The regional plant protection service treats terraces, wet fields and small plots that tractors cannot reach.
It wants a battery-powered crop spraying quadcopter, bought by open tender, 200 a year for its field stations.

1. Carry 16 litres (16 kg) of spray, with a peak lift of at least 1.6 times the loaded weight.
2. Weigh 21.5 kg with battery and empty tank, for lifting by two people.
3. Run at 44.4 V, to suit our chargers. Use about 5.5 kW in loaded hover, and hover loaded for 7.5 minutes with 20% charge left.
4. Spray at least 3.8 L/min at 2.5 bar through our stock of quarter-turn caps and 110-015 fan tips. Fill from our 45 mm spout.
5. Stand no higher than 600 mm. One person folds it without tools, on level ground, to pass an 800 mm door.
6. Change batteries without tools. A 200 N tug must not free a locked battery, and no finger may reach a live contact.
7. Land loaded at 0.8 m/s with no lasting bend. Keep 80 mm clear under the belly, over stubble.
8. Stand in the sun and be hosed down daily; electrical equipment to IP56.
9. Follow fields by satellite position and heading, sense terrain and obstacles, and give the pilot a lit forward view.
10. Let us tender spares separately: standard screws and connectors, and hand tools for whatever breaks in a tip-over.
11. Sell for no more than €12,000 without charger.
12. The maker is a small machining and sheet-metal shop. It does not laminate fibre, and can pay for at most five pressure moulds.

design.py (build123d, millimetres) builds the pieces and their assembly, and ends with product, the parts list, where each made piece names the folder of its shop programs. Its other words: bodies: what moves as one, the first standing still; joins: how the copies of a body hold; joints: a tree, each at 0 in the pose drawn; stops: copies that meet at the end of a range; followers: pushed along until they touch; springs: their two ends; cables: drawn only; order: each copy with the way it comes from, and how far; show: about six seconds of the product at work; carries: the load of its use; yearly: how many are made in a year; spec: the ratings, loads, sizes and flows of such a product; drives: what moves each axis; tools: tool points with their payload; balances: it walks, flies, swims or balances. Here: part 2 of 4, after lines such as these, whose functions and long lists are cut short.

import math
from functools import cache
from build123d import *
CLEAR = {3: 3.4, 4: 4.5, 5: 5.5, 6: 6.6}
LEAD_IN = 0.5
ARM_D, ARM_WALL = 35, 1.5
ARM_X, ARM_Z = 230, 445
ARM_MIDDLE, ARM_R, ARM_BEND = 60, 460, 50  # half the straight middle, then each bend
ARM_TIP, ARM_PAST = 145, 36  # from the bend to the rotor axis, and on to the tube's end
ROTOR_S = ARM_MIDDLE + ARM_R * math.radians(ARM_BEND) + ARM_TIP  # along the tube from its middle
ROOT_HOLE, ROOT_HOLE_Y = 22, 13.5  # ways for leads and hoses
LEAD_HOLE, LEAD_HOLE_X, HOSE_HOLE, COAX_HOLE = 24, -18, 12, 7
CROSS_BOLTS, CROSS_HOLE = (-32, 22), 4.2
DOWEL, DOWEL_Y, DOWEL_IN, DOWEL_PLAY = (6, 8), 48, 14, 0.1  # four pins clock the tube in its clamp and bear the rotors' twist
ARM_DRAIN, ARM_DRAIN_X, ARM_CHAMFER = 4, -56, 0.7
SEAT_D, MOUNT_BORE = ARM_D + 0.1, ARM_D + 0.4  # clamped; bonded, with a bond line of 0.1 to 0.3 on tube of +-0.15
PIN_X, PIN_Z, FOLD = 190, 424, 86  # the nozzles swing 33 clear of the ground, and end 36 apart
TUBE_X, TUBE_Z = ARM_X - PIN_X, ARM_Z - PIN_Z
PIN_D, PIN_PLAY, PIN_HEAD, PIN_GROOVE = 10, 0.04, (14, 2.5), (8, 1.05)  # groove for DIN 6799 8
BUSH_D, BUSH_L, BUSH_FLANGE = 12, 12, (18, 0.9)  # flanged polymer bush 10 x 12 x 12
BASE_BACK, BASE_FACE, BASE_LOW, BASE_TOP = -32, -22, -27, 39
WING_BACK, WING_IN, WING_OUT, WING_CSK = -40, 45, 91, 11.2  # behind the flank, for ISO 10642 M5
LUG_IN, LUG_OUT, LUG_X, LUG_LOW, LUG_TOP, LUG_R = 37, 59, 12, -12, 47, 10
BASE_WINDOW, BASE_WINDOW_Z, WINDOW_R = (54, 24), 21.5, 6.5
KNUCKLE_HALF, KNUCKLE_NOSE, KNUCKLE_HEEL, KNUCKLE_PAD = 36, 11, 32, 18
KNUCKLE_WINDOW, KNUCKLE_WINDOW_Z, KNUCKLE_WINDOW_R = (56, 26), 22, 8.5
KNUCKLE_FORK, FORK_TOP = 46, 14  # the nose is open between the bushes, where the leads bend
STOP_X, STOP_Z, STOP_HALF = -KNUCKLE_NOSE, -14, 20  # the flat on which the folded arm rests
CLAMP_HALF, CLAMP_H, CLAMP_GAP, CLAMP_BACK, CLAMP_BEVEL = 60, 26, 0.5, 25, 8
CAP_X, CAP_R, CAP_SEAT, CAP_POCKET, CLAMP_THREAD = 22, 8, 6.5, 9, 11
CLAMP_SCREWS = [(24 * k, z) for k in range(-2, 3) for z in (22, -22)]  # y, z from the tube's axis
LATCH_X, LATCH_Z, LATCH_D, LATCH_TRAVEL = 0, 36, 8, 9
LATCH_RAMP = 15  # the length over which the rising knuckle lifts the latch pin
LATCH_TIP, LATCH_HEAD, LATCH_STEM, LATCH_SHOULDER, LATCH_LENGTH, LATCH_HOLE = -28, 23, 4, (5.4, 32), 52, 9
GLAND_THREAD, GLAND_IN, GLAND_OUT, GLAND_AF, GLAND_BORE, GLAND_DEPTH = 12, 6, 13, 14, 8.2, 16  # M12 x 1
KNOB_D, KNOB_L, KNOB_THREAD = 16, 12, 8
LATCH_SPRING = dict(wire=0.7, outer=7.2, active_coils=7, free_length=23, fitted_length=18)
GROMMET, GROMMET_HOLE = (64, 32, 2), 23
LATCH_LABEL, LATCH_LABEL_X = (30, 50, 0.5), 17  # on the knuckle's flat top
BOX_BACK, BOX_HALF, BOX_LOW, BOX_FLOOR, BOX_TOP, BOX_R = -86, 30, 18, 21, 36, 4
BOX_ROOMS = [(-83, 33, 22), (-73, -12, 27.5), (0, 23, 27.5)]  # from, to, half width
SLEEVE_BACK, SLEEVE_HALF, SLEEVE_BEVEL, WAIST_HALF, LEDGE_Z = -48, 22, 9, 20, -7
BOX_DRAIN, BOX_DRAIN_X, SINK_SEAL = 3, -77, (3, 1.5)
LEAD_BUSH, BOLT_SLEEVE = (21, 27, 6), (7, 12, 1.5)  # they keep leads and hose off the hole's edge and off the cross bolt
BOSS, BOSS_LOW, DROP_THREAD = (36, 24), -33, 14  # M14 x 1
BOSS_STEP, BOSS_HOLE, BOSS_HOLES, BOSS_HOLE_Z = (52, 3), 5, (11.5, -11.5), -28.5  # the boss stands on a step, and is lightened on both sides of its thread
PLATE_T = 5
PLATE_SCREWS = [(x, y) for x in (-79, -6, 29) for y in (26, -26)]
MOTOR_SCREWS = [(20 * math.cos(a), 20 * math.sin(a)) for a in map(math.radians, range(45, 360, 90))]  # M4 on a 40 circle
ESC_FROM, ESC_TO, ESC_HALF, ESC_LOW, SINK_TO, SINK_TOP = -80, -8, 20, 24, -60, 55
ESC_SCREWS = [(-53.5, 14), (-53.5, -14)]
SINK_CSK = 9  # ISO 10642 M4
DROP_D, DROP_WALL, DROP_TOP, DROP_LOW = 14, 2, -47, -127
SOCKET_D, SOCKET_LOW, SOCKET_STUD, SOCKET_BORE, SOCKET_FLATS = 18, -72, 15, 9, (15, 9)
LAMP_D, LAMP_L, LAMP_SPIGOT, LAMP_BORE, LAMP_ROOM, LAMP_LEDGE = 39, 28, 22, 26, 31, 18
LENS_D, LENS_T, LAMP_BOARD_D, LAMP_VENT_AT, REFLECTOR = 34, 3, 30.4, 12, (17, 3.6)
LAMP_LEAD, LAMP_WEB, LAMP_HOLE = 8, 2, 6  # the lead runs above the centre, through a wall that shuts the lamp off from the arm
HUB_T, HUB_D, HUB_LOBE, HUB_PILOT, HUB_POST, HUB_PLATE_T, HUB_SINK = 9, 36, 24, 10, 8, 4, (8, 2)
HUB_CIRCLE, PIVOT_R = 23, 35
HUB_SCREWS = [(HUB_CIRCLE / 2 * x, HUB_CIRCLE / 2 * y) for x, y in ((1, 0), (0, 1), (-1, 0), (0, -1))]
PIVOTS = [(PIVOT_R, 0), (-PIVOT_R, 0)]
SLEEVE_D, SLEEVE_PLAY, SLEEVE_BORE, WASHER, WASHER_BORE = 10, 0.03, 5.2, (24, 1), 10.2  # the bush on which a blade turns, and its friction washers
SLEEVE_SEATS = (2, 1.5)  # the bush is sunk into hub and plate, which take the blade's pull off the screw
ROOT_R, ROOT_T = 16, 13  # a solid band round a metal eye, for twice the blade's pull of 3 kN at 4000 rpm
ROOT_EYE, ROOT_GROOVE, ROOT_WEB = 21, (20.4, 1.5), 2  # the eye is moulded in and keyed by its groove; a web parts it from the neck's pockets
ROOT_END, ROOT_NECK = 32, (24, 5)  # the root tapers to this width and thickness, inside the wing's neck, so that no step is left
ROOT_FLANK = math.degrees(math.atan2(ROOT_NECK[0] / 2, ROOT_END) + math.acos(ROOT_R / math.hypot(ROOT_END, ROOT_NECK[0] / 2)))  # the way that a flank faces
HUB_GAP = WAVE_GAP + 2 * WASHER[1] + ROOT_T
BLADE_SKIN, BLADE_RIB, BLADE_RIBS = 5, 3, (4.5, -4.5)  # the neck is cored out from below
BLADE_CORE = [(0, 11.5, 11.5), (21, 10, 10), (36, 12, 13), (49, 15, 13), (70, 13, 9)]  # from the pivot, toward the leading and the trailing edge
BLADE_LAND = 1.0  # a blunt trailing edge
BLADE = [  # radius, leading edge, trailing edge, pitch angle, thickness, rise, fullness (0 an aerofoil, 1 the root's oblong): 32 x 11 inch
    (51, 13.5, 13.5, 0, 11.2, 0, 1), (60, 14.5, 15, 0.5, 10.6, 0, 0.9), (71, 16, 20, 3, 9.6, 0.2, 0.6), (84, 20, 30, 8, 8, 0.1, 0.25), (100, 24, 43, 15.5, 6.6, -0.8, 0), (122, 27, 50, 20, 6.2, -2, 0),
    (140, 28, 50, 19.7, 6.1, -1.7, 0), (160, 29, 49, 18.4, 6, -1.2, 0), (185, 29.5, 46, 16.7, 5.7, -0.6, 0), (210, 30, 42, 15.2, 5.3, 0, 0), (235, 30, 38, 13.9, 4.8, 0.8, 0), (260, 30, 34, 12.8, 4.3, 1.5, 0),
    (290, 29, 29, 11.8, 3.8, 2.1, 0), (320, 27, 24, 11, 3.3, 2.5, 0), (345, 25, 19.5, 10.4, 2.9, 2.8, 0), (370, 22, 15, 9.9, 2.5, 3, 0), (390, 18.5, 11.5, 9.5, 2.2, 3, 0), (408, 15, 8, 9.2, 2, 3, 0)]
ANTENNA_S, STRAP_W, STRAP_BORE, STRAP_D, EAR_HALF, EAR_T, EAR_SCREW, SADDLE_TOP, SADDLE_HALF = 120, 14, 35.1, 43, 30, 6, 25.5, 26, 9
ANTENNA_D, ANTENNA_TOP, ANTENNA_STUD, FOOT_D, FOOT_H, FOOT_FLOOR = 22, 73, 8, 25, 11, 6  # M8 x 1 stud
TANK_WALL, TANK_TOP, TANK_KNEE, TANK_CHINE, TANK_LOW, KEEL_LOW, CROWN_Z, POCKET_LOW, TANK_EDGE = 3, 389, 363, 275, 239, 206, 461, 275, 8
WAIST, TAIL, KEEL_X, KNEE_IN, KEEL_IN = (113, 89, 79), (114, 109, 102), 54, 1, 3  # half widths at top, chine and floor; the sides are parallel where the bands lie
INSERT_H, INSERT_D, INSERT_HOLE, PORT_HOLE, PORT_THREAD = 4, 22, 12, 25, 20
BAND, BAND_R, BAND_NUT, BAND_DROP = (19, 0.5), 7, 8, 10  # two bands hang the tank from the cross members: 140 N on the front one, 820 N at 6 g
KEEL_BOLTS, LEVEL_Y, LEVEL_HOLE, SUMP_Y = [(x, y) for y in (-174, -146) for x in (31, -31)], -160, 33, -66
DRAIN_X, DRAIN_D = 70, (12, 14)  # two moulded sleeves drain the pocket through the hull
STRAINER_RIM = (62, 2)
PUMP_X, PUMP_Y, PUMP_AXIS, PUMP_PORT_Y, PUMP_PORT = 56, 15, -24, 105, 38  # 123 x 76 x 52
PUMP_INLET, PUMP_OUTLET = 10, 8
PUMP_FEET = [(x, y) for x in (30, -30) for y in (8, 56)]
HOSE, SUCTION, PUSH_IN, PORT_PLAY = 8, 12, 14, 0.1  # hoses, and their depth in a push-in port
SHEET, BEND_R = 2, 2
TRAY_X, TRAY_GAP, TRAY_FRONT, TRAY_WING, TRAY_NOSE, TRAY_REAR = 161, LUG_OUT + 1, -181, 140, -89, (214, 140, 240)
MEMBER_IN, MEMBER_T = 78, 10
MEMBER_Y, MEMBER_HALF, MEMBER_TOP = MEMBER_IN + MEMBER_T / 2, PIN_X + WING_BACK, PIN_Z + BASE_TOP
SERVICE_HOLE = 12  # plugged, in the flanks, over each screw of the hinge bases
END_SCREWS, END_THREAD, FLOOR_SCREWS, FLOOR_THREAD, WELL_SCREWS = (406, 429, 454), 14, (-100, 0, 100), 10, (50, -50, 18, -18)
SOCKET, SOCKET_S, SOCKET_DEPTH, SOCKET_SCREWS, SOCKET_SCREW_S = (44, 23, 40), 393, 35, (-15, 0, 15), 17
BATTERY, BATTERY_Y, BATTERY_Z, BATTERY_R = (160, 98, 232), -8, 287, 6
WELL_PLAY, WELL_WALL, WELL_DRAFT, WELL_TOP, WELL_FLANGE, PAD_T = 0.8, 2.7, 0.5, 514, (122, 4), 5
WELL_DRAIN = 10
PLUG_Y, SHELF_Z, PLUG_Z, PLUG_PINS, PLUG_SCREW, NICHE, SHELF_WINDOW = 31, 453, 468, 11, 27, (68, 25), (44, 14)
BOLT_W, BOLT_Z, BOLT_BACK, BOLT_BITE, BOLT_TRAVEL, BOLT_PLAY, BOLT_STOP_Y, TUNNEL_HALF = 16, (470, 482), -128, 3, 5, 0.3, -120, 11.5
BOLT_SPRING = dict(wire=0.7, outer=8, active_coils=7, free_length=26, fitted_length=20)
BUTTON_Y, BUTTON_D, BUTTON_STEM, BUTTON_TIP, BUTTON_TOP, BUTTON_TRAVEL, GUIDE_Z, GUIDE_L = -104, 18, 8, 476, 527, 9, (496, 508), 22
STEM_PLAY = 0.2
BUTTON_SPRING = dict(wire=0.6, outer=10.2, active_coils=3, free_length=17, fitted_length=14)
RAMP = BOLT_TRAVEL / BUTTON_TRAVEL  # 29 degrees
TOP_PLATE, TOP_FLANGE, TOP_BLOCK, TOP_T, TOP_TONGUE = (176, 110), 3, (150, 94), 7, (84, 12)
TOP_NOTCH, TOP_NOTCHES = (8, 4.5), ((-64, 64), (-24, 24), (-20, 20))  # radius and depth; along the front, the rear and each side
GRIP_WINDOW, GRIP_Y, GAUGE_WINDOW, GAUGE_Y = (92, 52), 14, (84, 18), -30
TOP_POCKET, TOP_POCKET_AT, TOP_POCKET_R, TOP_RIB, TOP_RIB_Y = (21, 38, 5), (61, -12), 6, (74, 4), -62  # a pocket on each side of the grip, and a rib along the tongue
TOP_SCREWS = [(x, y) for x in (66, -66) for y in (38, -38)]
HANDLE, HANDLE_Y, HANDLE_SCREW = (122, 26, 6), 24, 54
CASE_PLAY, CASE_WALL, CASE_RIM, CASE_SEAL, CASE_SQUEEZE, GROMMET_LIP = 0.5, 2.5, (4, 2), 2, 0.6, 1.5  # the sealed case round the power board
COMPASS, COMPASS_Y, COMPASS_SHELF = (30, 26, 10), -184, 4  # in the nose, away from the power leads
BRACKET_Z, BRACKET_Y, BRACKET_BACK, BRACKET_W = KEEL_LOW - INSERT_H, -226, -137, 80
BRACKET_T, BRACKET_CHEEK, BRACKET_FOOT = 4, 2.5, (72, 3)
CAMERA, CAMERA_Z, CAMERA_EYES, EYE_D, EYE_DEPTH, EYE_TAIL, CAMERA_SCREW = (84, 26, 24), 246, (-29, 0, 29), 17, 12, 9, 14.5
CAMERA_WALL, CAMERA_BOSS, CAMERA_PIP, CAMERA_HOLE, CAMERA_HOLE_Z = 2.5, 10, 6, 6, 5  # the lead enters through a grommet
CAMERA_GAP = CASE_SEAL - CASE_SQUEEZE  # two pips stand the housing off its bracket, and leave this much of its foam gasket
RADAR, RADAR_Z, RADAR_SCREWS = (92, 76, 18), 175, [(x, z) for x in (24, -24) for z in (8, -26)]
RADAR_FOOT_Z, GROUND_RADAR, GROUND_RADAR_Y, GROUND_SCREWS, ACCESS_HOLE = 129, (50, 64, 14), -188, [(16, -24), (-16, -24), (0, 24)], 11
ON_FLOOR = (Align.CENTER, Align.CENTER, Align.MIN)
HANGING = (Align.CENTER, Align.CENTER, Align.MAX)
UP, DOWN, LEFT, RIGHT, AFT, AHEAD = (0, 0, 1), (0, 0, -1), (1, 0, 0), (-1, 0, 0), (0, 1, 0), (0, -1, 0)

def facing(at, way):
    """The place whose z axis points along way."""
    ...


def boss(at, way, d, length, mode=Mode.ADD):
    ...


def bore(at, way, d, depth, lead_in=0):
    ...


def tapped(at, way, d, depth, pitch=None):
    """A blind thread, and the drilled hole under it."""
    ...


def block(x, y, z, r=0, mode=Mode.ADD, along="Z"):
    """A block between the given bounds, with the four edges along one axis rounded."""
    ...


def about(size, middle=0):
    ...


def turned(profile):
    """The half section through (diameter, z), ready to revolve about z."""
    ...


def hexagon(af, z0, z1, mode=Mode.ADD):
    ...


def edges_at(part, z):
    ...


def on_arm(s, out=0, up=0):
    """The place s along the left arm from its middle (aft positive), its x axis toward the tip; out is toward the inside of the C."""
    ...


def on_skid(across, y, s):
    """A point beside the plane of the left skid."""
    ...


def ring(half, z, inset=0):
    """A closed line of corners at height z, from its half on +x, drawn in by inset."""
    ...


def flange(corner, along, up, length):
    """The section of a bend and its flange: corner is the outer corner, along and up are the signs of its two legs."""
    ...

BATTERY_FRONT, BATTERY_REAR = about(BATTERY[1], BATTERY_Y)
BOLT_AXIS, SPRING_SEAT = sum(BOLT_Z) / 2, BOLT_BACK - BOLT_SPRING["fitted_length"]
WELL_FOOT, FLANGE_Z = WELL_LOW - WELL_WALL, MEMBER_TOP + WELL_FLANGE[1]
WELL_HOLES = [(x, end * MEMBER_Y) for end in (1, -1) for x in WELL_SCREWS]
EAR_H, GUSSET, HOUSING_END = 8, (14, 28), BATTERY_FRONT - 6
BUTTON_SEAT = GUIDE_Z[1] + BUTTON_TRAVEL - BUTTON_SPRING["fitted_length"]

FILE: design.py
def make_bolt_housing():
    tunnel = about(2 * TUNNEL_HALF)
    with BuildPart() as housing:
        block(tunnel, (HOUSING_END, SPRING_SEAT - 3), (FLANGE_Z, BOLT_Z[1] + 3), 2)
        block(tunnel, about(GUIDE_L, BUTTON_Y), (FLANGE_Z, GUIDE_Z[1]))  # the button's guide
        block(about(2 * WELL_SCREWS[2] + 12), about(20, 5 - MEMBER_Y), (FLANGE_Z, FLANGE_Z + EAR_H), 4)
        with BuildSketch(Plane.YZ):  # bears on the cross member when the button is pressed or the pack pulls
            front = -MEMBER_IN - MEMBER_T
            Polygon((front, FLANGE_Z), (front - GUSSET[1], FLANGE_Z), (front - 4, FLANGE_Z - GUSSET[1]), (front, FLANGE_Z - GUSSET[1]), align=None)
        extrude(amount=GUSSET[0] / 2, both=True)
        block(about(COMPASS[0] + 2), (SPRING_SEAT + 16, COMPASS_Y - COMPASS[1] / 2 - 1), (FLANGE_Z, FLANGE_Z + COMPASS_SHELF), 3)
        bore((0, BUTTON_Y, BUTTON_SEAT), UP, BUTTON_SPRING["outer"] + 1, GUIDE_Z[1] - BUTTON_SEAT)
        block(about(BOLT_W + 2 * BOLT_PLAY), (HOUSING_END, BOLT_BACK - BOLT_TRAVEL - 1), (BOLT_Z[0] - BOLT_PLAY, BOLT_Z[1] + BOLT_PLAY), mode=Mode.SUBTRACT)
        block(tunnel, about(13, BUTTON_Y), (GUIDE_Z[0] - BUTTON_TRAVEL - 1, GUIDE_Z[0]), mode=Mode.SUBTRACT)  # room for the button's clip, between the stem's two guides
        bore((0, BUTTON_Y, BUTTON_SEAT), DOWN, BUTTON_STEM + STEM_PLAY, BUTTON_SEAT - BUTTON_TIP + BUTTON_TRAVEL + 1)
        bore((0, SPRING_SEAT, BOLT_AXIS), AFT, BOLT_SPRING["outer"] + 1, BOLT_SPRING["fitted_length"])
        bore((0, SPRING_SEAT, BOLT_AXIS), AHEAD, 4, 3)  # lets the powder out
        bore((-TUNNEL_HALF, BOLT_STOP_Y, BOLT_AXIS), LEFT, 4.3, 2 * TUNNEL_HALF)
        for x, y in WELL_HOLES[-2:]:
            bore((x, y, FLANGE_Z), UP, CLEAR[4], EAR_H)
    return housing.part


def make_battery_bolt():
    """The button's cone presses on a ramp and draws the bolt's nose 2 clear of the pack."""
    (low, high), nose, ramp = BOLT_Z, BATTERY_FRONT + BOLT_BITE, lambda z: (BUTTON_Y - 1 - (z - BUTTON_TIP) * RAMP, z)
    with BuildPart() as bolt:
        with BuildSketch(Plane.YZ):
            Polygon((BOLT_BACK, low), (nose, low), (nose, low + 2), (nose - 2 * BOLT_BITE, high), (BOLT_BACK, high), align=None)
            with Locations((BOLT_STOP_Y + BOLT_TRAVEL / 2, BOLT_AXIS)):
                Rectangle(4 + BOLT_TRAVEL, CLEAR[4], mode=Mode.SUBTRACT)
        extrude(amount=BOLT_W / 2, both=True)
        with BuildSketch(Plane.YZ):
            clear = BUTTON_Y + BUTTON_STEM / 2 + BOLT_TRAVEL + 1
            Polygon(ramp(high), ramp(low), (clear, low), (clear, high), align=None)
        extrude(amount=BUTTON_STEM / 2 + 0.5, both=True, mode=Mode.SUBTRACT)
    return bolt.part


BUTTON_L, BUTTON_HEAD_Z, BUTTON_CLIP = BUTTON_TOP - BUTTON_TIP, GUIDE_Z[1] + BUTTON_TRAVEL - BUTTON_TIP, GUIDE_Z[0] - BUTTON_TIP
BUTTON_OUTSIDE = [(2, 0), (BUTTON_STEM, (BUTTON_STEM / 2 - 1) / RAMP), (BUTTON_STEM, BUTTON_HEAD_Z), (BUTTON_D, BUTTON_HEAD_Z), (BUTTON_D, BUTTON_L - 1.5), (BUTTON_D - 3, BUTTON_L)]
BUTTON_GROOVE = (6, 0.75)  # for DIN 6799 6


def make_latch_button():
    with BuildPart() as button:
        revolve(turned([(0, 0), *BUTTON_OUTSIDE, (0, BUTTON_L)]), Axis.Z)
        bore((0, 0, BUTTON_CLIP), DOWN, BUTTON_STEM, BUTTON_GROOVE[1])
        boss((0, 0, BUTTON_CLIP), DOWN, *BUTTON_GROOVE)
    return button.part


def pad_outline():
    with BuildSketch() as pad:
        RectangleRounded(BATTERY[0] - 4, BATTERY[1] - 4, BATTERY_R)
        with Locations((0, BATTERY[1] / 2)):
            RectangleRounded(NICHE[0] + 4, 2 * NICHE[1], BATTERY_R, mode=Mode.SUBTRACT)
        with GridLocations(2 * (DRAIN_X + WELL_DRAIN), 1, 2, 1):
            SlotCenterToCenter(2 * WELL_DRAIN, WELL_DRAIN + 4, mode=Mode.SUBTRACT)
    return pad.sketch


def make_battery_pad():
    with BuildPart() as pad:
        extrude(pad_outline(), PAD_T, dir=UP)
    return pad.part


HANDLE_SCREWS = [(side * HANDLE_SCREW, HANDLE_Y) for side in (1, -1)]


def make_battery_lid():
    with BuildPart() as lid:
        block(about(TOP_PLATE[0]), about(TOP_PLATE[1]), (0, TOP_FLANGE), 8)
        block(about(TOP_TONGUE[0]), (-TOP_PLATE[1] / 2 - TOP_TONGUE[1], 0), (0, TOP_FLANGE), 5)
        fillet([e for e in lid.edges().filter_by(Axis.Z) if abs(abs(e.center().X) - TOP_TONGUE[0] / 2) < 0.1 and abs(e.center().Y + TOP_PLATE[1] / 2) < 0.1], 5.5)
        (front, rear, sides), (out_x, out_y) = TOP_NOTCHES, (size / 2 + TOP_NOTCH[0] - TOP_NOTCH[1] for size in TOP_PLATE)
        for x, y in [*[(x, -out_y) for x in front], *[(x, out_y) for x in rear], *[(side * out_x, y) for side in (1, -1) for y in sides]]:
            bore((x, y, 0), UP, 2 * TOP_NOTCH[0], TOP_FLANGE)
        block(about(TOP_BLOCK[0]), about(TOP_BLOCK[1]), (0, TOP_T), 6)
        block(about(TOP_RIB[0]), about(TOP_RIB[1], TOP_RIB_Y), (0, TOP_T), 1.5)
        for side in (1, -1):
            block(about(TOP_POCKET[0], side * TOP_POCKET_AT[0]), about(TOP_POCKET[1], TOP_POCKET_AT[1]), (TOP_T - TOP_POCKET[2], TOP_T), TOP_POCKET_R, Mode.SUBTRACT)
        for size, y in ((GRIP_WINDOW, GRIP_Y), (GAUGE_WINDOW, GAUGE_Y)):
            block(about(size[0]), about(size[1], y), (0, TOP_T), 6, Mode.SUBTRACT)
        for x, y in TOP_SCREWS + HANDLE_SCREWS:
            bore((x, y, 0), UP, CLEAR[4], TOP_T)
    return lid.part


def make_battery_handle():
    with BuildPart() as handle:
        block(about(HANDLE[0]), about(HANDLE[1]), (0, HANDLE[2]), 5)
        fillet(edges_at(handle.part, HANDLE[2]), 2)
        block(about(GRIP_WINDOW[0] - 14), about(HANDLE[1] - 6), (-5, 0), 2, along="X")
        block(about(GRIP_WINDOW[0] - 14), about(HANDLE[1] - 6), (-3, 1))
        for x, _ in HANDLE_SCREWS:
            bore((x, 0, 0), UP, CLEAR[4], HANDLE[2])
            bore((x, 0, HANDLE[2]), DOWN, 8.5, 2)
    return handle.part


# ================================================================ nose sensors; brackets from the front edge where the two meet
CAMERA_RISE, RADAR_DROP, BRACKET_L = CAMERA_Z - BRACKET_Z + SHEET, BRACKET_Z - SHEET - RADAR_FOOT_Z, BRACKET_BACK - BRACKET_Y
CAMERA_LEG = CAMERA_RISE + CAMERA[1] / 2


def make_camera_bracket():
    with BuildPart() as bracket:
        block(about(CAMERA[0]), (SHEET + BEND_R, BRACKET_L), (0, SHEET))
        extrude(Plane.YZ * flange((0, 0), 1, 1, CAMERA_LEG), CAMERA[0] / 2, both=True)
        bore((0, LEVEL_Y - BRACKET_Y, 0), UP, LEVEL_HOLE, SHEET)
        for x, y in KEEL_BOLTS:
            bore((x, y - BRACKET_Y, 0), UP, CLEAR[5], SHEET)
        for side in (1, -1):
            bore((side * CAMERA_SCREW, 0, CAMERA_RISE), AFT, CLEAR[3], SHEET)
    return bracket.part


def make_radar_bracket():
    """A box, open at the rear: its cheeks keep the radars' first mode above the rotors' speed."""
    (foot, sole), inside = BRACKET_FOOT, about(BRACKET_W - 2 * BRACKET_CHEEK)
    with BuildPart() as bracket:
        with BuildSketch(Plane.YZ):
            Polygon((0, 0), (0, -RADAR_DROP), (foot, -RADAR_DROP), (BRACKET_L, -BRACKET_T), (BRACKET_L, 0), align=None)
        extrude(amount=BRACKET_W / 2, both=True)
        block(inside, (BRACKET_T, 2 * BRACKET_L), (sole - RADAR_DROP, -BRACKET_T), 1.5, Mode.SUBTRACT, "X")
        for x, y in KEEL_BOLTS:
            bore((x, y - BRACKET_Y, 0), DOWN, CLEAR[5], BRACKET_T)
        bore((0, LEVEL_Y - BRACKET_Y, 0), DOWN, LEVEL_HOLE, BRACKET_T)
        for x, y in KEEL_BOLTS[:2]:
            bore((x, y - BRACKET_Y, -RADAR_DROP), UP, ACCESS_HOLE, sole)
        for x, z in RADAR_SCREWS:
            bore((x, 0, RADAR_Z + z - BRACKET_Z + SHEET), AFT, CLEAR[3], BRACKET_T)
        for x, y in GROUND_SCREWS:
            bore((x, GROUND_RADAR_Y + y - BRACKET_Y, -RADAR_DROP), UP, CLEAR[3], sole)
            bore((x, GROUND_RADAR_Y + y - BRACKET_Y, 0), DOWN, 7, BRACKET_T)  # for the driver
    return bracket.part


def make_camera_housing():
    """Its back on z = 0, its three windows looking along +z."""
    with BuildPart() as housing:
        with BuildSketch():
            SlotOverall(*CAMERA[:2])
        extrude(amount=CAMERA[2])
        fillet(edges_at(housing.part, CAMERA[2]), 2.5)
        with BuildSketch():
            SlotOverall(*[size - 2 * CAMERA_WALL for size in CAMERA[:2]])
            with GridLocations(2 * CAMERA_SCREW, 1, 2, 1):
                Circle(CAMERA_BOSS / 2, mode=Mode.SUBTRACT)
        extrude(amount=CAMERA[2] - EYE_DEPTH - 2, mode=Mode.SUBTRACT)
        for x in CAMERA_EYES:
            bore((x, 0, CAMERA[2]), DOWN, EYE_D, EYE_DEPTH, LEAD_IN)
            bore((x, 0, 0), UP, EYE_D - 5, CAMERA[2])
        for side in (1, -1):
            boss((side * CAMERA_SCREW, 0, 0), DOWN, CAMERA_PIP, CAMERA_GAP)
            bore((side * CAMERA_SCREW, 0, -CAMERA_GAP), UP, 2.4, 10)
        bore((0, 0, CAMERA_HOLE_Z), AFT, CAMERA_HOLE, CAMERA[1])
    return housing.part


def camera_gasket_outline():
    with BuildSketch() as gasket:
        SlotOverall(*CAMERA[:2])
        with GridLocations(2 * CAMERA_SCREW, 1, 2, 1):
            Circle(CAMERA_PIP / 2, mode=Mode.SUBTRACT)
    return gasket.sketch


def make_camera_gasket():
    with BuildPart() as gasket:
        extrude(camera_gasket_outline(), CASE_SEAL, dir=UP)
    return gasket.part


# ================================================================ arm and hinge
ARM_ORIGIN = Vector(ARM_X, 0, ARM_Z)


def arm_holes():
    """Where a drill meets the tube, its way, its diameter and its depth."""
    r, wall, holes = ARM_D / 2, ARM_D / 2 - 2, []
    for side in (1, -1):
        holes += [(on_arm(side * ROOT_HOLE_Y, -r).origin, Vector(LEFT), ROOT_HOLE, wall),
                  (on_arm(side * (ROTOR_S + LEAD_HOLE_X), 0, r).origin, Vector(DOWN), LEAD_HOLE, wall),
                  (on_arm(side * ROTOR_S, 0, -r).origin, Vector(UP), HOSE_HOLE, wall),
                  (on_arm(side * (ROTOR_S + ARM_DRAIN_X), 0, -r).origin, Vector(UP), ARM_DRAIN, wall),
                  *[(on_arm(side * DOWEL_Y, out * r).origin, Vector(-out, 0, 0), DOWEL[0] + DOWEL_PLAY, wall) for out in (1, -1)]]
        for x in CROSS_BOLTS:
            near, far = (on_arm(side * (ROTOR_S + x), out).origin for out in (-r, r))
            holes.append((near, (far - near).normalized(), CROSS_HOLE, ARM_D + 2))
    holes.append((on_arm(ANTENNA_S, 0, r).origin, Vector(DOWN), COAX_HOLE, wall))
    return [(at - ARM_ORIGIN, way, d, depth) for at, way, d, depth in holes]


@cache
def make_arm():
    marks = (ROTOR_S + ARM_PAST, ROTOR_S - ARM_TIP, (ROTOR_S - ARM_TIP + ARM_MIDDLE) / 2, ARM_MIDDLE)
    points = [on_arm(s).origin - ARM_ORIGIN for s in (*(-s for s in marks), *marks[::-1])]
    with BuildPart() as arm:
        with BuildLine():
            Line(*points[0:2])
            ThreePointArc(*points[1:4])
            Line(*points[3:5])
            ThreePointArc(*points[4:7])
            Line(*points[6:8])
        with BuildSketch(Plane(points[0], x_dir=(points[1] - points[0]).cross(Vector(UP)) + Vector(UP) * ARM_TIP, z_dir=points[1] - points[0])):
            Circle(ARM_D / 2)
            Circle(ARM_D / 2 - ARM_WALL, mode=Mode.SUBTRACT)
        sweep()
        ends = arm.faces().filter_by(GeomType.PLANE)
        chamfer([edge for end in ends for edge in end.outer_wire().edges()], ARM_CHAMFER)
        for at, way, d, depth in arm_holes():
            bore(at - way, way, d, depth + 1)
    return arm.part


BASE_SCREWS = [(side * MEMBER_Y, z - PIN_Z) for side in (1, -1) for z in END_SCREWS]


def make_hinge_base():
    with BuildPart() as base:
        for side in (1, -1):
            block((BASE_FACE, LUG_X), (side * LUG_IN, side * LUG_OUT), (LUG_LOW, LUG_TOP))
        fillet(base.edges().filter_by(Axis.Y).group_by(Axis.X)[-1], LUG_R)
        block((BASE_BACK, BASE_FACE), about(2 * LUG_OUT), (BASE_LOW, BASE_TOP))
        for side in (1, -1):
            block((WING_BACK, BASE_BACK), (side * WING_IN, side * WING_OUT), (BASE_LOW, BASE_TOP), 4, along="X")
        block((BASE_FACE, STOP_X), about(2 * STOP_HALF), (BASE_LOW, STOP_Z))
        block((BASE_BACK, BASE_FACE), about(BASE_WINDOW[0]), about(BASE_WINDOW[1], BASE_WINDOW_Z), WINDOW_R, Mode.SUBTRACT, "X")
        for y, z in BASE_SCREWS:
            bore((BASE_BACK, y, z), RIGHT, CLEAR[5], BASE_BACK - WING_BACK, (WING_CSK - CLEAR[5]) / 2)
        bore((0, -LUG_OUT, 0), AFT, PIN_D, 2 * LUG_OUT, LEAD_IN)
        bore((LATCH_X, -LUG_OUT, LATCH_Z), AFT, LATCH_D, LUG_OUT - LUG_IN)
        tapped((LATCH_X, -LUG_OUT, LATCH_Z), AFT, GLAND_THREAD, GLAND_IN + 2, 1)
    return base.part


RAMP_TOP, RAMP_FOOT = Vector(BASE_FACE + LATCH_RAMP, -KNUCKLE_HALF), Vector(BASE_FACE, LATCH_TRAVEL - KNUCKLE_HALF)
RAMP_END = RAMP_TOP + (RAMP_TOP - RAMP_FOOT)


def make_hinge_knuckle():
    """Its back bears on the base in flight, and its heel lies flat on the stop when the arm is folded."""
    joint, low, high, back = TUBE_X - CLAMP_GAP, TUBE_Z - CLAMP_H, TUBE_Z + CLAMP_H, TUBE_X - CLAMP_BACK
    pad = Vector(BASE_FACE, KNUCKLE_PAD)
    throat = (pad.normalized() * KNUCKLE_NOSE).rotate(Axis.Z, math.degrees(math.acos(KNUCKLE_NOSE / pad.length)))
    heel = [Vector(STOP_X, -along).rotate(Axis.Z, FOLD) for along in (0, KNUCKLE_HEEL)]
    with BuildPart() as knuckle:
        with BuildSketch(Plane.XZ):
            Polygon(*heel, (joint, low), (joint, high), (BASE_FACE + 4, high), (BASE_FACE, high - 4), pad, throat, align=None)
            Circle(KNUCKLE_NOSE)
        extrude(amount=KNUCKLE_HALF, both=True)
        with BuildSketch(Plane.XZ):
            Polygon((joint, low), (joint, high), (back + CLAMP_BEVEL, high), (back, high - CLAMP_BEVEL), (back, low + CLAMP_BEVEL), (back + CLAMP_BEVEL, low), align=None)
        extrude(amount=CLAMP_HALF, both=True)
        bore((TUBE_X, -CLAMP_HALF, TUBE_Z), AFT, SEAT_D, 2 * CLAMP_HALF)
        block((BASE_FACE, joint), about(KNUCKLE_WINDOW[0]), about(KNUCKLE_WINDOW[1], KNUCKLE_WINDOW_Z), KNUCKLE_WINDOW_R, Mode.SUBTRACT, "X")
        block((2 * BASE_FACE, KNUCKLE_NOSE), about(KNUCKLE_FORK), (-2 * KNUCKLE_NOSE, FORK_TOP), KNUCKLE_WINDOW_R, Mode.SUBTRACT)
        with BuildSketch(Plane.XY.offset(FORK_TOP)):  # the latch pin's ramp
            Polygon(RAMP_FOOT, (BASE_FACE, RAMP_END.Y), RAMP_END, align=None)
        extrude(amount=high, dir=UP, mode=Mode.SUBTRACT)
        for side in (1, -1):
            bore((0, side * KNUCKLE_HALF, 0), (0, -side, 0), BUSH_D, KNUCKLE_HALF, LEAD_IN)
            bore((TUBE_X, side * DOWEL_Y, TUBE_Z), RIGHT, DOWEL[0], CLAMP_BACK)
        bore((LATCH_X, -KNUCKLE_HALF, LATCH_Z), AFT, LATCH_D + 0.1, LATCH_HOLE, LEAD_IN)
        for y, z in CLAMP_SCREWS:
            tapped((joint, y, TUBE_Z + z), RIGHT, 4, CLAMP_THREAD)
    return knuckle.part


def make_arm_cap():
    with BuildPart() as cap:
        block((CLAMP_GAP, CAP_X), about(2 * CLAMP_HALF), about(2 * CLAMP_H))
        fillet(cap.edges().filter_by(Axis.Y).group_by(Axis.X)[-1], CAP_R)
        bore((0, -CLAMP_HALF, 0), AFT, SEAT_D, 2 * CLAMP_HALF)
        with BuildSketch(Plane.YZ.offset(CAP_SEAT)):
            with Locations(*[(y, z + math.copysign(CAP_POCKET, z)) for y, z in CLAMP_SCREWS]):
                SlotCenterToCenter(2 * CAP_POCKET, CAP_POCKET, rotation=90)
        extrude(amount=CAP_X, mode=Mode.SUBTRACT)
        for y, z in CLAMP_SCREWS:
            bore((0, y, z), LEFT, CLEAR[4], CAP_SEAT)
        for side in (1, -1):
            bore((0, side * DOWEL_Y, 0), LEFT, DOWEL[0], CAP_X)
    return cap.part


PIN_L = 2 * LUG_OUT + 4
PIN_OUTSIDE = [(PIN_D - 2, PIN_L), (PIN_D - PIN_PLAY, PIN_L - 1), (PIN_D - PIN_PLAY, 0), (PIN_HEAD[0], 0), (PIN_HEAD[0], LEAD_IN - PIN_HEAD[1]), (PIN_HEAD[0] - 1, -PIN_HEAD[1])]
PIN_CLIP = 2 * LUG_OUT + 0.1


def make_hinge_pin():
    with BuildPart() as pin:
        revolve(turned([(0, PIN_L), *PIN_OUTSIDE, (0, -PIN_HEAD[1])]), Axis.Z)
        bore((0, 0, PIN_CLIP), UP, PIN_D, PIN_GROOVE[1])
        boss((0, 0, PIN_CLIP), UP, *PIN_GROOVE)
    return pin.part


PLUNGER_D = LATCH_D - 0.05
PLUNGER_OUTSIDE = [(LATCH_STEM - 1, LATCH_LENGTH), (LATCH_STEM, LATCH_LENGTH - LEAD_IN), (LATCH_STEM, LATCH_SHOULDER[1]), LATCH_SHOULDER, (LATCH_SHOULDER[0], LATCH_HEAD),
                   (PLUNGER_D, LATCH_HEAD), (PLUNGER_D, 1), (LATCH_D - 2, 0)]


def make_latch_pin():
    with BuildPart() as pin:
        revolve(turned([(0, LATCH_LENGTH), *PLUNGER_OUTSIDE, (0, 0)]), Axis.Z)
    return pin.part


GLAND_RELIEF = (GLAND_THREAD - 1.5, 2)


def make_latch_gland():
    """Its shoulder on z = 0, its thread toward -z."""
    with BuildPart() as gland:
        revolve(turned([(0, 0), (GLAND_RELIEF[0], 0), (GLAND_RELIEF[0], -GLAND_RELIEF[1]), (GLAND_THREAD, -GLAND_RELIEF[1]), (GLAND_THREAD, 0.7 - GLAND_IN),
                        (GLAND_THREAD - 1.4, -GLAND_IN), (0, -GLAND_IN)]), Axis.Z)
        hexagon(GLAND_AF, 0, GLAND_OUT)
        bore((0, 0, -GLAND_IN), UP, GLAND_BORE, GLAND_DEPTH)
        bore((0, 0, 0), UP, LATCH_STEM + 0.2, GLAND_OUT)
    return gland.part


KNOB_OUTSIDE = [(KNOB_D - 6, 0), (KNOB_D - 6, 3), (KNOB_D, 5), (KNOB_D, KNOB_L - 1.5), (KNOB_D - 3, KNOB_L)]


def make_latch_knob():
    with BuildPart() as knob:
        revolve(turned([(0, 0), *KNOB_OUTSIDE, (0, KNOB_L)]), Axis.Z)
        tapped((0, 0, 0), UP, LATCH_STEM, KNOB_THREAD)
    return knob.part


def coil(spring):
    with BuildPart() as tube:
        boss((0, 0, 0), UP, spring["outer"], spring["fitted_length"])
        bore((0, 0, 0), UP, spring["outer"] - 2 * spring["wire"], spring["fitted_length"])
    return tube.part


def make_latch_spring():
    return coil(LATCH_SPRING)


def make_bolt_spring():
    return coil(BOLT_SPRING)


def make_button_spring():
    return coil(BUTTON_SPRING)


def grommet_outline():
    with BuildSketch() as outline:
        RectangleRounded(*GROMMET[:2], 5)
        with GridLocations(2 * ROOT_HOLE_Y, 1, 2, 1):
            Circle(GROMMET_HOLE / 2, mode=Mode.SUBTRACT)
    return outline.sketch


def make_hinge_grommet():
    with BuildPart() as grommet:
        extrude(grommet_outline(), GROMMET[2], dir=UP)
    return grommet.part


def half_strap(top):
    """Half an antenna clamp, x along the tube: a band with two ears and, if top is over the band, a seat."""
    with BuildSketch() as section:
        Circle(STRAP_D / 2)
        Rectangle(2 * EAR_HALF, 2 * (CLAMP_GAP + EAR_T))
        if top > STRAP_D / 2:
            Rectangle(2 * SADDLE_HALF, top, align=(Align.CENTER, Align.MIN))
        split(bisect_by=Plane.XZ.offset(-CLAMP_GAP), keep=Keep.BOTTOM)
        fillet([v for v in section.vertices() if abs(math.hypot(v.X, v.Y) - STRAP_D / 2) < 0.01], 3.2)
        Circle(STRAP_BORE / 2, mode=Mode.SUBTRACT)
    return Plane.YZ * section.sketch


def make_antenna_saddle():
    with BuildPart() as saddle:
        extrude(half_strap(SADDLE_TOP), STRAP_W / 2, both=True)
        bore((0, 0, 0), UP, ANTENNA_STUD, SADDLE_TOP)
        for side in (1, -1):
            bore((0, side * EAR_SCREW, 0), UP, 3, STRAP_D / 2)
    return saddle.part


def make_antenna_strap():
    with BuildPart() as strap:
        extrude(half_strap(0), STRAP_W / 2, both=True)
        for side in (1, -1):
            bore((0, side * EAR_SCREW, 0), UP, CLEAR[3], STRAP_D / 2)
    return strap.part


FOOT_OUTSIDE = [(FOOT_D - 1, FOOT_H), (FOOT_D, FOOT_H - LEAD_IN), (FOOT_D, 4), (2 * SADDLE_HALF, 0)]
FOOT_INSIDE = [(ANTENNA_D + 0.2, FOOT_H), (ANTENNA_D + 0.2, FOOT_FLOOR), (ANTENNA_STUD + 0.5, FOOT_FLOOR), (ANTENNA_STUD + 0.5, 0)]


def make_antenna_foot():
    with BuildPart() as foot:
        revolve(turned(FOOT_OUTSIDE + FOOT_INSIDE[::-1]), Axis.Z)
    return foot.part

# ================================================================ arm tip
def make_motor_mount():
    side, bevel = SLEEVE_HALF, SLEEVE_HALF - SLEEVE_BEVEL
    with BuildPart() as mount:
        with BuildSketch(Plane.YZ.offset(SLEEVE_BACK)):
            Polygon((-side, BOX_LOW), (-side, -bevel), (-bevel, -side), (bevel, -side), (side, -bevel), (side, BOX_LOW), align=None)
        extrude(amount=ARM_PAST - SLEEVE_BACK, dir=LEFT)
        for hand in (1, -1):
            block((SLEEVE_BACK, ARM_PAST), (hand * WAIST_HALF, hand * side), (LEDGE_Z, BOX_LOW), mode=Mode.SUBTRACT)
        block((BOX_BACK, ARM_PAST), about(2 * BOX_HALF), (BOX_LOW, BOX_TOP), BOX_R)
        block(about(BOSS_STEP[0]), about(BOSS[1]), (-side - BOSS_STEP[1], -side), 5)
        block(about(BOSS[0]), about(BOSS[1]), (BOSS_LOW, -side), 5)
        for x in BOSS_HOLES:
            bore((x, -side, BOSS_HOLE_Z), AFT, BOSS_HOLE, 2 * side)
        for start, end, half in BOX_ROOMS:
            block((start, end), about(2 * half), (BOX_FLOOR, BOX_TOP), 4.5, Mode.SUBTRACT)
        bore((ARM_PAST, 0, 0), RIGHT, MOUNT_BORE, ARM_PAST - SLEEVE_BACK)
        bore((BOX_DRAIN_X, 0, BOX_LOW), UP, BOX_DRAIN, BOX_FLOOR - BOX_LOW)
        bore((LEAD_HOLE_X, 0, 0), UP, LEAD_HOLE, BOX_FLOOR)
        bore((0, 0, 0), DOWN, DROP_THREAD, -BOSS_LOW)
        for x in CROSS_BOLTS:
            bore((x, -side, 0), AFT, CROSS_HOLE, 2 * side)
        for x, y in PLATE_SCREWS:
            bore((x, y, BOX_LOW), UP, CLEAR[3], BOX_TOP - BOX_LOW)
    return mount.part


def plate_outline():
    with BuildSketch() as outline:
        with Locations(((BOX_BACK + ARM_PAST) / 2, 0)):
            RectangleRounded(ARM_PAST - BOX_BACK, 2 * BOX_HALF, BOX_R)
        with Locations(((ESC_FROM + SINK_TO) / 2, 0)):
            RectangleRounded(SINK_TO - ESC_FROM + 1.5, 2 * ESC_HALF + 1.5, 1, mode=Mode.SUBTRACT)
    return outline.sketch


def sink_seal_outline():
    length, width = SINK_TO - ESC_FROM, 2 * ESC_HALF
    with BuildSketch() as outline, Locations(((ESC_FROM + SINK_TO) / 2, 0)):
        RectangleRounded(length + 2 * SINK_SEAL[0], width + 2 * SINK_SEAL[0], BOX_R)
        RectangleRounded(length - 0.4, width - 0.4, 1.8, mode=Mode.SUBTRACT)
    return outline.sketch


def make_sink_seal():
    with BuildPart() as seal:
        extrude(sink_seal_outline(), SINK_SEAL[1], dir=UP)
    return seal.part


def make_bolt_sleeve():
    """A springy cradle that lies in the arm, along x, with a tube round the cross bolt."""
    (d, length, wall), outside = BOLT_SLEEVE, ARM_D - 2 * ARM_WALL - 0.2
    with BuildPart() as sleeve:
        boss((-length / 2, 0, 0), LEFT, outside, length)
        bore((-length / 2, 0, 0), LEFT, outside - 2 * wall, length)
        boss((0, wall / 2 - outside / 2, 0), AFT, d, outside - wall)
        split(bisect_by=Plane.XY.offset(d / 2 + wall), keep=Keep.BOTTOM)
        bore((0, -ARM_D / 2, 0), AFT, CLEAR[4], ARM_D)
    return sleeve.part


def make_motor_plate():
    with BuildPart() as plate:
        extrude(plate_outline(), PLATE_T, dir=UP)
        for x, y in PLATE_SCREWS:
            bore((x, y, 0), UP, 3, PLATE_T)
        for x, y in ESC_SCREWS:
            bore((x, y, 0), UP, CLEAR[3], PLATE_T)
        for x, y in MOTOR_SCREWS:
            bore((x, y, 0), UP, CLEAR[4], PLATE_T, (SINK_CSK - CLEAR[4]) / 2)
    return plate.part


SOCKET_L, SOCKET_SEAT, SOCKET_RELIEF = BOSS_LOW - SOCKET_LOW, DROP_TOP - BOSS_LOW, (DROP_THREAD - 1.5, 2)


def make_drop_socket():
    """Its shoulder on z = 0, its thread toward +z."""
    with BuildPart() as socket:
        revolve(turned([(SOCKET_BORE, SOCKET_STUD), (DROP_THREAD - 1.4, SOCKET_STUD), (DROP_THREAD, SOCKET_STUD - 0.7), (DROP_THREAD, SOCKET_RELIEF[1]), SOCKET_RELIEF,
                        (SOCKET_RELIEF[0], 0), (SOCKET_D, 0), (SOCKET_D, 1 - SOCKET_L), (SOCKET_D - 2, -SOCKET_L), (DROP_D + 0.1, -SOCKET_L),
                        (DROP_D + 0.1, SOCKET_SEAT), (SOCKET_BORE, SOCKET_SEAT)]), Axis.Z)
        for side in (1, -1):  # for a spanner
            block(about(SOCKET_D), (side * SOCKET_FLATS[0] / 2, side * SOCKET_D), (-SOCKET_FLATS[1], 0), mode=Mode.SUBTRACT)
    return socket.part


def make_drop_tube():
    with BuildPart() as tube:
        boss((0, 0, 0), UP, DROP_D, DROP_TOP - DROP_LOW)
        bore((0, 0, 0), UP, DROP_D - 2 * DROP_WALL, DROP_TOP - DROP_LOW)
    return tube.part


SPIGOT_D, LAMP_VENT = ARM_D - 2 * ARM_WALL - 0.6, 8  # M8 x 1 vent
LAMP_OUTSIDE = [(LAMP_D - 3, LAMP_L), (LAMP_D - 1, LAMP_L - 1.2), (LAMP_D, LAMP_L - 4), (LAMP_D, 0), (SPIGOT_D, 0), (SPIGOT_D, 1 - LAMP_SPIGOT), (SPIGOT_D - 2, -LAMP_SPIGOT)]
LAMP_INSIDE = [(LENS_D + 0.2, LAMP_L), (LENS_D + 0.2, LAMP_L - LENS_T), (LAMP_ROOM, LAMP_L - LENS_T), (LAMP_ROOM, LAMP_LEDGE), (LAMP_BORE, LAMP_LEDGE), (LAMP_BORE, -LAMP_SPIGOT)]


def make_lamp_cup():
    """Along z, which points out of the arm; its x axis points down."""
    with BuildPart() as cup:
        revolve(turned(LAMP_OUTSIDE + LAMP_INSIDE[::-1]), Axis.Z)
        boss((0, 0, 0), UP, LAMP_BORE, LAMP_WEB)
        bore((-LAMP_LEAD, 0, 0), UP, LAMP_HOLE, LAMP_WEB)
        bore((0, -LAMP_D, CROSS_BOLTS[1] - ARM_PAST), AFT, CROSS_HOLE, 2 * LAMP_D)
        bore((0, 0, LAMP_VENT_AT), LEFT, LAMP_VENT, LAMP_D)
    return cup.part


def make_lamp_lens():
    with BuildPart() as lens:
        boss((0, 0, 0), UP, LENS_D, LENS_T)
    return lens.part


def make_lamp_board():
    with BuildPart() as board:
        boss((0, 0, 0), UP, LAMP_BOARD_D, 1.6)
    return board.part


# ================================================================ propeller
def hub_outline():
    with BuildSketch() as outline:
        Circle(HUB_D / 2)
        SlotCenterToCenter(2 * PIVOT_R, HUB_LOBE)
        fillet([v for v in outline.vertices() if abs(math.hypot(v.X, v.Y) - HUB_D / 2) < 0.01 and abs(v.Y) > 1], 20)
    return outline.sketch


def make_hub():
    with BuildPart() as hub:
        extrude(hub_outline(), HUB_T, dir=UP)
        for x, y in HUB_SCREWS:
            boss((x, y, HUB_T), UP, HUB_POST, HUB_GAP)
            bore((x, y, 0), UP, CROSS_HOLE, HUB_T + HUB_GAP)
        for x, y in PIVOTS:
            bore((x, y, 0), UP, 5, HUB_T)
            bore((x, y, HUB_T), DOWN, SLEEVE_D, SLEEVE_SEATS[0])
        bore((0, 0, 0), UP, HUB_PILOT, HUB_T, LEAD_IN)
    return hub.part


def make_hub_plate():
    with BuildPart() as plate:
        extrude(hub_outline(), HUB_PLATE_T, dir=UP)
        for x, y in HUB_SCREWS:
            bore((x, y, 0), UP, CROSS_HOLE, HUB_PLATE_T)
            bore((x, y, HUB_PLATE_T), DOWN, *HUB_SINK)
        for x, y in PIVOTS:
            bore((x, y, 0), UP, SLEEVE_BORE, HUB_PLATE_T)
            bore((x, y, 0), UP, SLEEVE_D, SLEEVE_SEATS[1])
        bore((0, 0, 0), UP, HUB_PILOT, HUB_PLATE_T)
    return plate.part


SLEEVE_L = HUB_GAP + sum(SLEEVE_SEATS)  # from floor to floor, so that the screw clamps solid metal


def make_blade_bush():
    with BuildPart() as bush:
        boss((0, 0, 0), UP, SLEEVE_D - SLEEVE_PLAY, SLEEVE_L)
        chamfer(bush.edges().filter_by(GeomType.CIRCLE), 0.3)
        bore((0, 0, 0), UP, SLEEVE_BORE, SLEEVE_L)
    return bush.part


def make_friction_washer():
    with BuildPart() as washer:
        boss((0, 0, 0), UP, *WASHER)
        bore((0, 0, 0), UP, WASHER_BORE, WASHER[1])
    return washer.part


def make_blade_eye():
    with BuildPart() as eye:
        Cylinder(ROOT_EYE / 2, ROOT_T)
        Cylinder(ROOT_EYE / 2, ROOT_GROOVE[1], mode=Mode.SUBTRACT)
        Cylinder(ROOT_GROOVE[0] / 2, ROOT_GROOVE[1])
        Cylinder(SLEEVE_D / 2, ROOT_T, mode=Mode.SUBTRACT)
    return eye.part


def aerofoil(radius, lead, trail, angle, thickness, rise, full):
    """Upper side, blunt trailing edge and under side of one section, with its leading edge toward +y."""
    chord, camber = lead + trail, 0.14 * (1 - full) ** 2
    mean = lambda f: rise + (0.5 - f) * chord * math.tan(math.radians(angle)) + camber * chord * f * (1 - f)
    slim = lambda f: 3.5 * math.sqrt(f) * (1 - f) ** 2 * (thickness - BLADE_LAND / 5) / 2
    stout = lambda f: math.sqrt(1 - (1 - 2 * f) ** 4) * (thickness - BLADE_LAND) / 2
    half = lambda f: slim(f) + full * (stout(f) - slim(f))
    marks = [(1 - math.cos(k * math.pi / 8)) / 2 for k in range(9)]
    sides = [Edge.make_spline([Vector(radius - PIVOT_R, lead - f * chord, mean(f) + side * half(f) + (side > 0) * BLADE_LAND * f) for f in marks],
                              parameters=list(range(9))) for side in (1, -1)]
    return Wire([sides[0], Edge.make_line(sides[0] @ 1, sides[1] @ 1), sides[1]])


@cache
def blade_wing():
    return Solid.make_loft([aerofoil(*station) for station in BLADE])


@cache
def blade_root():
    """Drafted from z = 0, with rounded edges. Beyond the friction washers it slopes down into the neck."""
    flank, (half, low) = Vector(ROOT_R, 0).rotate(Axis.Z, ROOT_FLANK), (size / 2 for size in ROOT_NECK)
    with BuildSketch() as outline:
        Circle(ROOT_R)
        Polygon((flank.X, -flank.Y), (ROOT_END, -half), (ROOT_END, half), flank, align=None)
    with BuildPart() as root:
        extrude(outline.sketch, ROOT_T / 2, dir=UP, taper=1)
        with BuildSketch(Plane.XZ):
            Polygon((WASHER[0] / 2, ROOT_T / 2), (ROOT_END, low), (ROOT_END, ROOT_T / 2), align=None)
        extrude(amount=ROOT_R, both=True, mode=Mode.SUBTRACT)
        fillet([edge for edge in root.edges() if edge.bounding_box().min.Z > 1], 1)
        mirror(about=Plane.XY)
    return root.part


@cache
def blade_core():
    """The pockets under the neck: they leave an even skin, a rim and two ribs that run out in the wing."""
    with BuildSketch(Plane.XY.offset(-ROOT_T)) as plan:
        Polygon(*[(x, -trail) for x, _, trail in BLADE_CORE], *[(x, lead) for x, lead, _ in BLADE_CORE[::-1]], align=None)
        with Locations(*[(0, y) for y in BLADE_RIBS]):
            Rectangle(3 * BLADE_CORE[-1][0], BLADE_RIB - 0.3, mode=Mode.SUBTRACT)
        Circle(ROOT_EYE / 2 + ROOT_WEB, mode=Mode.SUBTRACT)
        fillet([v for v in plan.vertices() if v.X < ROOT_R], 0.9)
    with BuildPart() as outside:
        add(blade_wing())
        block((0, BLADE[0][0] - PIVOT_R), about(2 * ROOT_R), (-ROOT_T, ROOT_T / 2))
    with BuildPart() as core:
        extrude(plan.sketch, 2 * ROOT_T, dir=UP, taper=0.7)
        add(Pos(0, 0, -BLADE_SKIN) * outside.part, mode=Mode.INTERSECT)
    return core.part


@cache
def make_blade_ccw():
    with BuildPart() as blade:
        add(blade_root())
        add(blade_wing())
        add([blade_core(), make_blade_eye()], mode=Mode.SUBTRACT)
        Cylinder(SLEEVE_D / 2, ROOT_T, mode=Mode.SUBTRACT)
    return blade.part


def make_blade_cw():
    with BuildPart() as blade:
        add(make_blade_ccw())
        mirror(about=Plane.XZ, mode=Mode.REPLACE)
    return blade.part


# ================================================================ bought parts
CAP_HEADS, BUTTON_HEADS, KEYS = {3: (5.5, 3), 4: (7, 4), 5: (8.5, 5)}, {3: (5.7, 1.65), 4: (7.6, 2.2), 5: (9.5, 2.75)}, {3: 2, 4: 2.5, 5: 3}


@cache
def make_screw(kind, d, length):
    if kind == "ISO4762":
        across, top = CAP_HEADS[d]
        head = [(d, 0), (across, 0), (across, 0.9 * top), (0.9 * across, top)]
    elif kind == "ISO10642":
        top, head = 0, [(d, -0.62 * d), (2.24 * d, 0)]
    else:
        across, top = BUTTON_HEADS.get(d, (5.5, 2.4))
        head = [(d, 0), (across, 0), (across, 0.15 * top), (0.8 * across, 0.65 * top), (0.45 * across + 1, top)]
    with BuildPart() as screw:
        revolve(turned([(0, -length), (0.77 * d, -length), (d, 0.12 * d - length), *head, (0, top)]), Axis.Z)
        hexagon(KEYS.get(d, 2), top - 0.35 * d, top, Mode.SUBTRACT)
    return screw.part


def make_nut(d, af, height):
    with BuildPart() as nut:
        hexagon(af, 0, height)
        bore((0, 0, 0), UP, d, height)
    return nut.part


def make_ring(inside, outside, height):
    with BuildPart() as part:
        boss((0, 0, 0), UP, outside, height)
        bore((0, 0, 0), UP, inside, height)
    return part.part


def make_e_clip(groove, outside, thickness):
    with BuildPart() as clip:
        add(make_ring(groove, outside, thickness))
        block((0, outside), about(0.8 * groove), (0, thickness), mode=Mode.SUBTRACT)
    return clip.part


SPACER_STUD, SPACER_THREAD = 6, 8


def make_spacer(d, length):
    """Male below z = 0, female on top."""
    with BuildPart() as spacer:
        hexagon(d + 3, 0, length)
        boss((0, 0, 0), DOWN, d, SPACER_STUD + d - 1)
        bore((0, 0, length), DOWN, d, SPACER_THREAD + d - 1)
    return spacer.part


def make_bush():
    with BuildPart() as bush:
        boss((0, 0, 0), UP, *BUSH_FLANGE)
        boss((0, 0, 0), DOWN, BUSH_D + 0.06, BUSH_L - 1)
        bore((0, 0, 1), DOWN, PIN_D + 0.03, BUSH_L)
    return bush.part


def make_latch_label():
    with BuildPart() as label:
        block(about(LATCH_LABEL[0]), about(LATCH_LABEL[1]), (0, LATCH_LABEL[2]), 3)
    return label.part


def make_eyelet(inside, hole, wall):
    """A grommet in a wall that lies on z = 0."""
    lip, outside = GROMMET_LIP, hole + 2 * GROMMET_LIP
    with BuildPart() as eyelet:
        revolve(turned([(inside, -lip), (outside, -lip), (outside, 0), (hole, 0), (hole, wall), (outside, wall), (outside, wall + lip), (inside, wall + lip)]), Axis.Z)
    return eyelet.part


def plug_grommet(contact):
    return make_eyelet(contact["body"] - 0.4, contact["body"] + 2 * GROMMET_LIP, CASE_WALL)


def make_blanking_plug():
    d = SERVICE_HOLE
    with BuildPart() as plug:
        revolve(turned([(0, -1), (d, -1), (d + 2.5, -0.5), (d + 2.5, 0), (d, 0), (d, SHEET), (d + 0.8, SHEET), (d - 1, SHEET + 0.8), (d - 3, SHEET + 0.8), (d - 3, 0), (0, 0)]), Axis.Z)
    return plug.part


def make_lead_bush():
    inside, flange_d, length = LEAD_BUSH
    with BuildPart() as bush:
        revolve(turned([(inside, -length), (LEAD_HOLE + 0.05, -length), (LEAD_HOLE + 0.05, 0), (flange_d, 0), (flange_d, 1), (inside, 1)]), Axis.Z)
        fillet([edge for edge in bush.edges().filter_by(GeomType.CIRCLE) if edge.radius < inside / 2 + 0.1], 1)
    return bush.part


def make_dowel():
    with BuildPart() as dowel:
        boss((0, 0, 0), UP, *DOWEL)
        chamfer(dowel.edges().filter_by(GeomType.CIRCLE), 0.4)
    return dowel.part


def make_arm_grommet():
    """As it sits in the curved wall of the arm, whose axis is y."""
    layers = []
    for inner, outer, across in ((-2 * ARM_WALL - 2, -2 * ARM_WALL, ROOT_HOLE + 1.6), (-2 * ARM_WALL, 0, ROOT_HOLE), (0, 2, ROOT_HOLE + 1.6)):
        with BuildPart() as layer:
            boss((0, -ARM_D / 2, 0), AFT, ARM_D + outer, ARM_D)
            bore((0, -ARM_D / 2, 0), AFT, ARM_D + inner, ARM_D)
            boss((0, 0, 0), RIGHT, across, ARM_D, Mode.INTERSECT)
        layers.append(layer.part)
    with BuildPart() as grommet:
        add(layers)
        bore((0, 0, 0), RIGHT, ROOT_HOLE - 2, ARM_D)
    return grommet.part


def make_weld_fitting(flange_d, hole, length, thread, depth):
    """Spun onto the tank's outside, which is z = 0."""
    with BuildPart() as fitting:
        boss((0, 0, 0), UP, flange_d, INSERT_H)
        boss((0, 0, 0), DOWN, hole - 0.3, length)
        bore((0, 0, INSERT_H), DOWN, thread, depth)
    return fitting.part


def make_tank_band(widths, keel):
    """As it lies round the tank's corners, with a slotted loop round each of its barrel nuts; their welded laps are left off"""
    (top, chine, floor), (width, thickness), r = widths, BAND, BAND_NUT / 2
    knee, rise = Vector(top - KNEE_IN, TANK_KNEE), Vector(KNEE_IN, TANK_TOP - TANK_KNEE)
    hull = ring([(floor, TANK_LOW, 0), (chine, TANK_CHINE, 0), tuple(knee), tuple(knee + rise * 2)], 0, BAND_R)
    sole = ring([(KEEL_X - KEEL_IN, KEEL_LOW, 0), (KEEL_X, TANK_LOW, 0)], 0, BAND_R) if keel else []
    nut, lap = on_skid(SOCKET_SCREWS[0], 0, SOCKET_S - BAND_DROP), Vector(top, TANK_TOP - 3)
    nut = Vector(nut.X, nut.Z)
    spread = math.degrees(math.acos(r / (lap - nut).length))
    with BuildSketch() as centres:
        Polygon(*[point for point, _ in (*sole[:1], *hull, *sole[-1:])], align=None)
    with BuildSketch() as section:
        offset(centres.sketch, BAND_R + thickness, mode=Mode.ADD)
        offset(centres.sketch, BAND_R, mode=Mode.SUBTRACT)
        Rectangle(2 * TRAY_X, lap.Y, align=ON_FLOOR[1:], mode=Mode.INTERSECT)
        for size, mode in ((r + thickness, Mode.ADD), (r, Mode.SUBTRACT)):
            with Locations(nut):
                Circle(size, mode=mode)
                Polygon((lap - nut) * (size / r), *[(lap - nut).normalized().rotate(Axis.Z, turn) * size for turn in (spread, -spread)], align=None, mode=mode)
    with BuildPart() as band:
        extrude(Plane.XZ * section.sketch, width / 2, both=True)
        block((0, TRAY_X), about(CLEAR[4]), (TANK_TOP, MEMBER_TOP), mode=Mode.SUBTRACT)
        split(bisect_by=Plane.YZ)
        mirror(about=Plane.YZ)
    return band.part


def make_band_nut():
    with BuildPart() as nut:
        boss((0, -BAND[0] / 2, 0), AFT, BAND_NUT, BAND[0])
        bore((0, 0, -BAND_NUT / 2), UP, 4, BAND_NUT)
    return nut.part


def make_level_switch():
    with BuildPart() as switch:
        hexagon(26, -8, 0)
        boss((0, 0, 0), UP, PORT_THREAD, 10)
        boss((0, 0, 0), UP, 7, 48)
        boss((0, 0, 24), UP, 17, 18)
    return switch.part


FILTER_OUT = (32, -12)


def make_sump_filter():
    """Its outlet is on a ring that swivels once the thread is tight."""
    with BuildPart() as body:
        revolve(turned([(0, -34), (28, -34), (32, -30), (32, -22), (35, -22), (35, -2.5), (33, -2.5), (33, -2), (35, -2), (35, 0), (PORT_THREAD, 0), (PORT_THREAD, 10), (14, 10), (14, -4), (26, -4), (26, -30), (0, -30)]), Axis.Z)
        boss((0, 14, FILTER_OUT[1]), AFT, 19, FILTER_OUT[0] - 14)
        bore((0, 0, FILTER_OUT[1]), AFT, 9, FILTER_OUT[0])
        bore((0, *FILTER_OUT), AHEAD, SUCTION + PORT_PLAY, PUSH_IN)
    return body.part


def make_strainer():
    with BuildPart() as basket:
        revolve(turned([(STRAINER_RIM[0] - 0.4, 0), (STRAINER_RIM[0] - 0.4, -STRAINER_RIM[1]), (55, -STRAINER_RIM[1]), (46, -90), (0, -90), (0, -88), (44, -88), (53, 0)]), Axis.Z)
        with Locations((0, 0, -80)), PolarLocations(25, 6):
            Box(14, 14, 60, align=ON_FLOOR, mode=Mode.SUBTRACT)
    return basket.part


def make_breather(d, head, height, stud):
    with BuildPart() as vent:
        revolve(turned([(2, -stud), (d, -stud), (d, 0), (head, 0), (head, height - 1), (head - 3, height), (head / 2, height), (head / 2, height - 1), (2, height - 1)]), Axis.Z)
    return vent.part


def make_pump(flow):
    """Its square head goes on either way round; flow is the way along x from its inlet to its outlet."""
    with BuildPart() as pump:
        block(about(76), (0, 64), (-4, 0), 6)
        boss((0, 0, PUMP_AXIS), AFT, 46, 80)
        block(about(52), (78, 123), (-52, -2), 9, along="Y")
        boss((-PUMP_PORT, PUMP_PORT_Y, PUMP_AXIS), LEFT, 16, 2 * PUMP_PORT)
        bore((-PUMP_PORT, PUMP_PORT_Y, PUMP_AXIS), LEFT, 6, 2 * PUMP_PORT)
        for side, d in ((-flow, PUMP_INLET), (flow, PUMP_OUTLET)):
            bore((side * PUMP_PORT, PUMP_PORT_Y, PUMP_AXIS), (-side, 0, 0), d, PUSH_IN)
        with Locations(facing((0, 123, PUMP_AXIS - 3), AFT)), GridLocations(36, 36, 2, 2):  # the head's screws
            Cylinder(3.5, 3, align=HANGING, mode=Mode.SUBTRACT)
        bore((0, 8, PUMP_AXIS), AFT, 27, 48)
        bore((0, 64, PUMP_AXIS), AFT, 38, 18)
        bore((0, 0, PUMP_AXIS), AFT, 6.05, 70)
        for x, y in PUMP_FEET:
            bore((x, y, 0), DOWN, CLEAR[5], 4)
    return pump.part


def make_pump_rotor():
    """Along z: shaft, magnet and the wobble plate that works the diaphragms."""
    with BuildPart() as rotor:
        boss((0, 0, 2), UP, 6, 71)
        boss((0, 0, 8.2), UP, 26, 47.6)
        boss((0, 0, 70), (0.07, 0, 1), 34, 6)
    return rotor.part


def make_suction_tee():
    reach = PUMP_X - PUMP_PORT
    with BuildPart() as tee:
        boss((-reach, 0, 0), LEFT, 16, 2 * reach)
        boss((-reach - 12, 0, 0), LEFT, PUMP_INLET, 2 * reach + 24)
        boss((0, 0, 0), AHEAD, 12, 36)
        bore((-reach - 12, 0, 0), LEFT, 8, 2 * reach + 24)
        bore((0, 0, 0), AHEAD, 9, 36)
    return tee.part


METER_L = 66
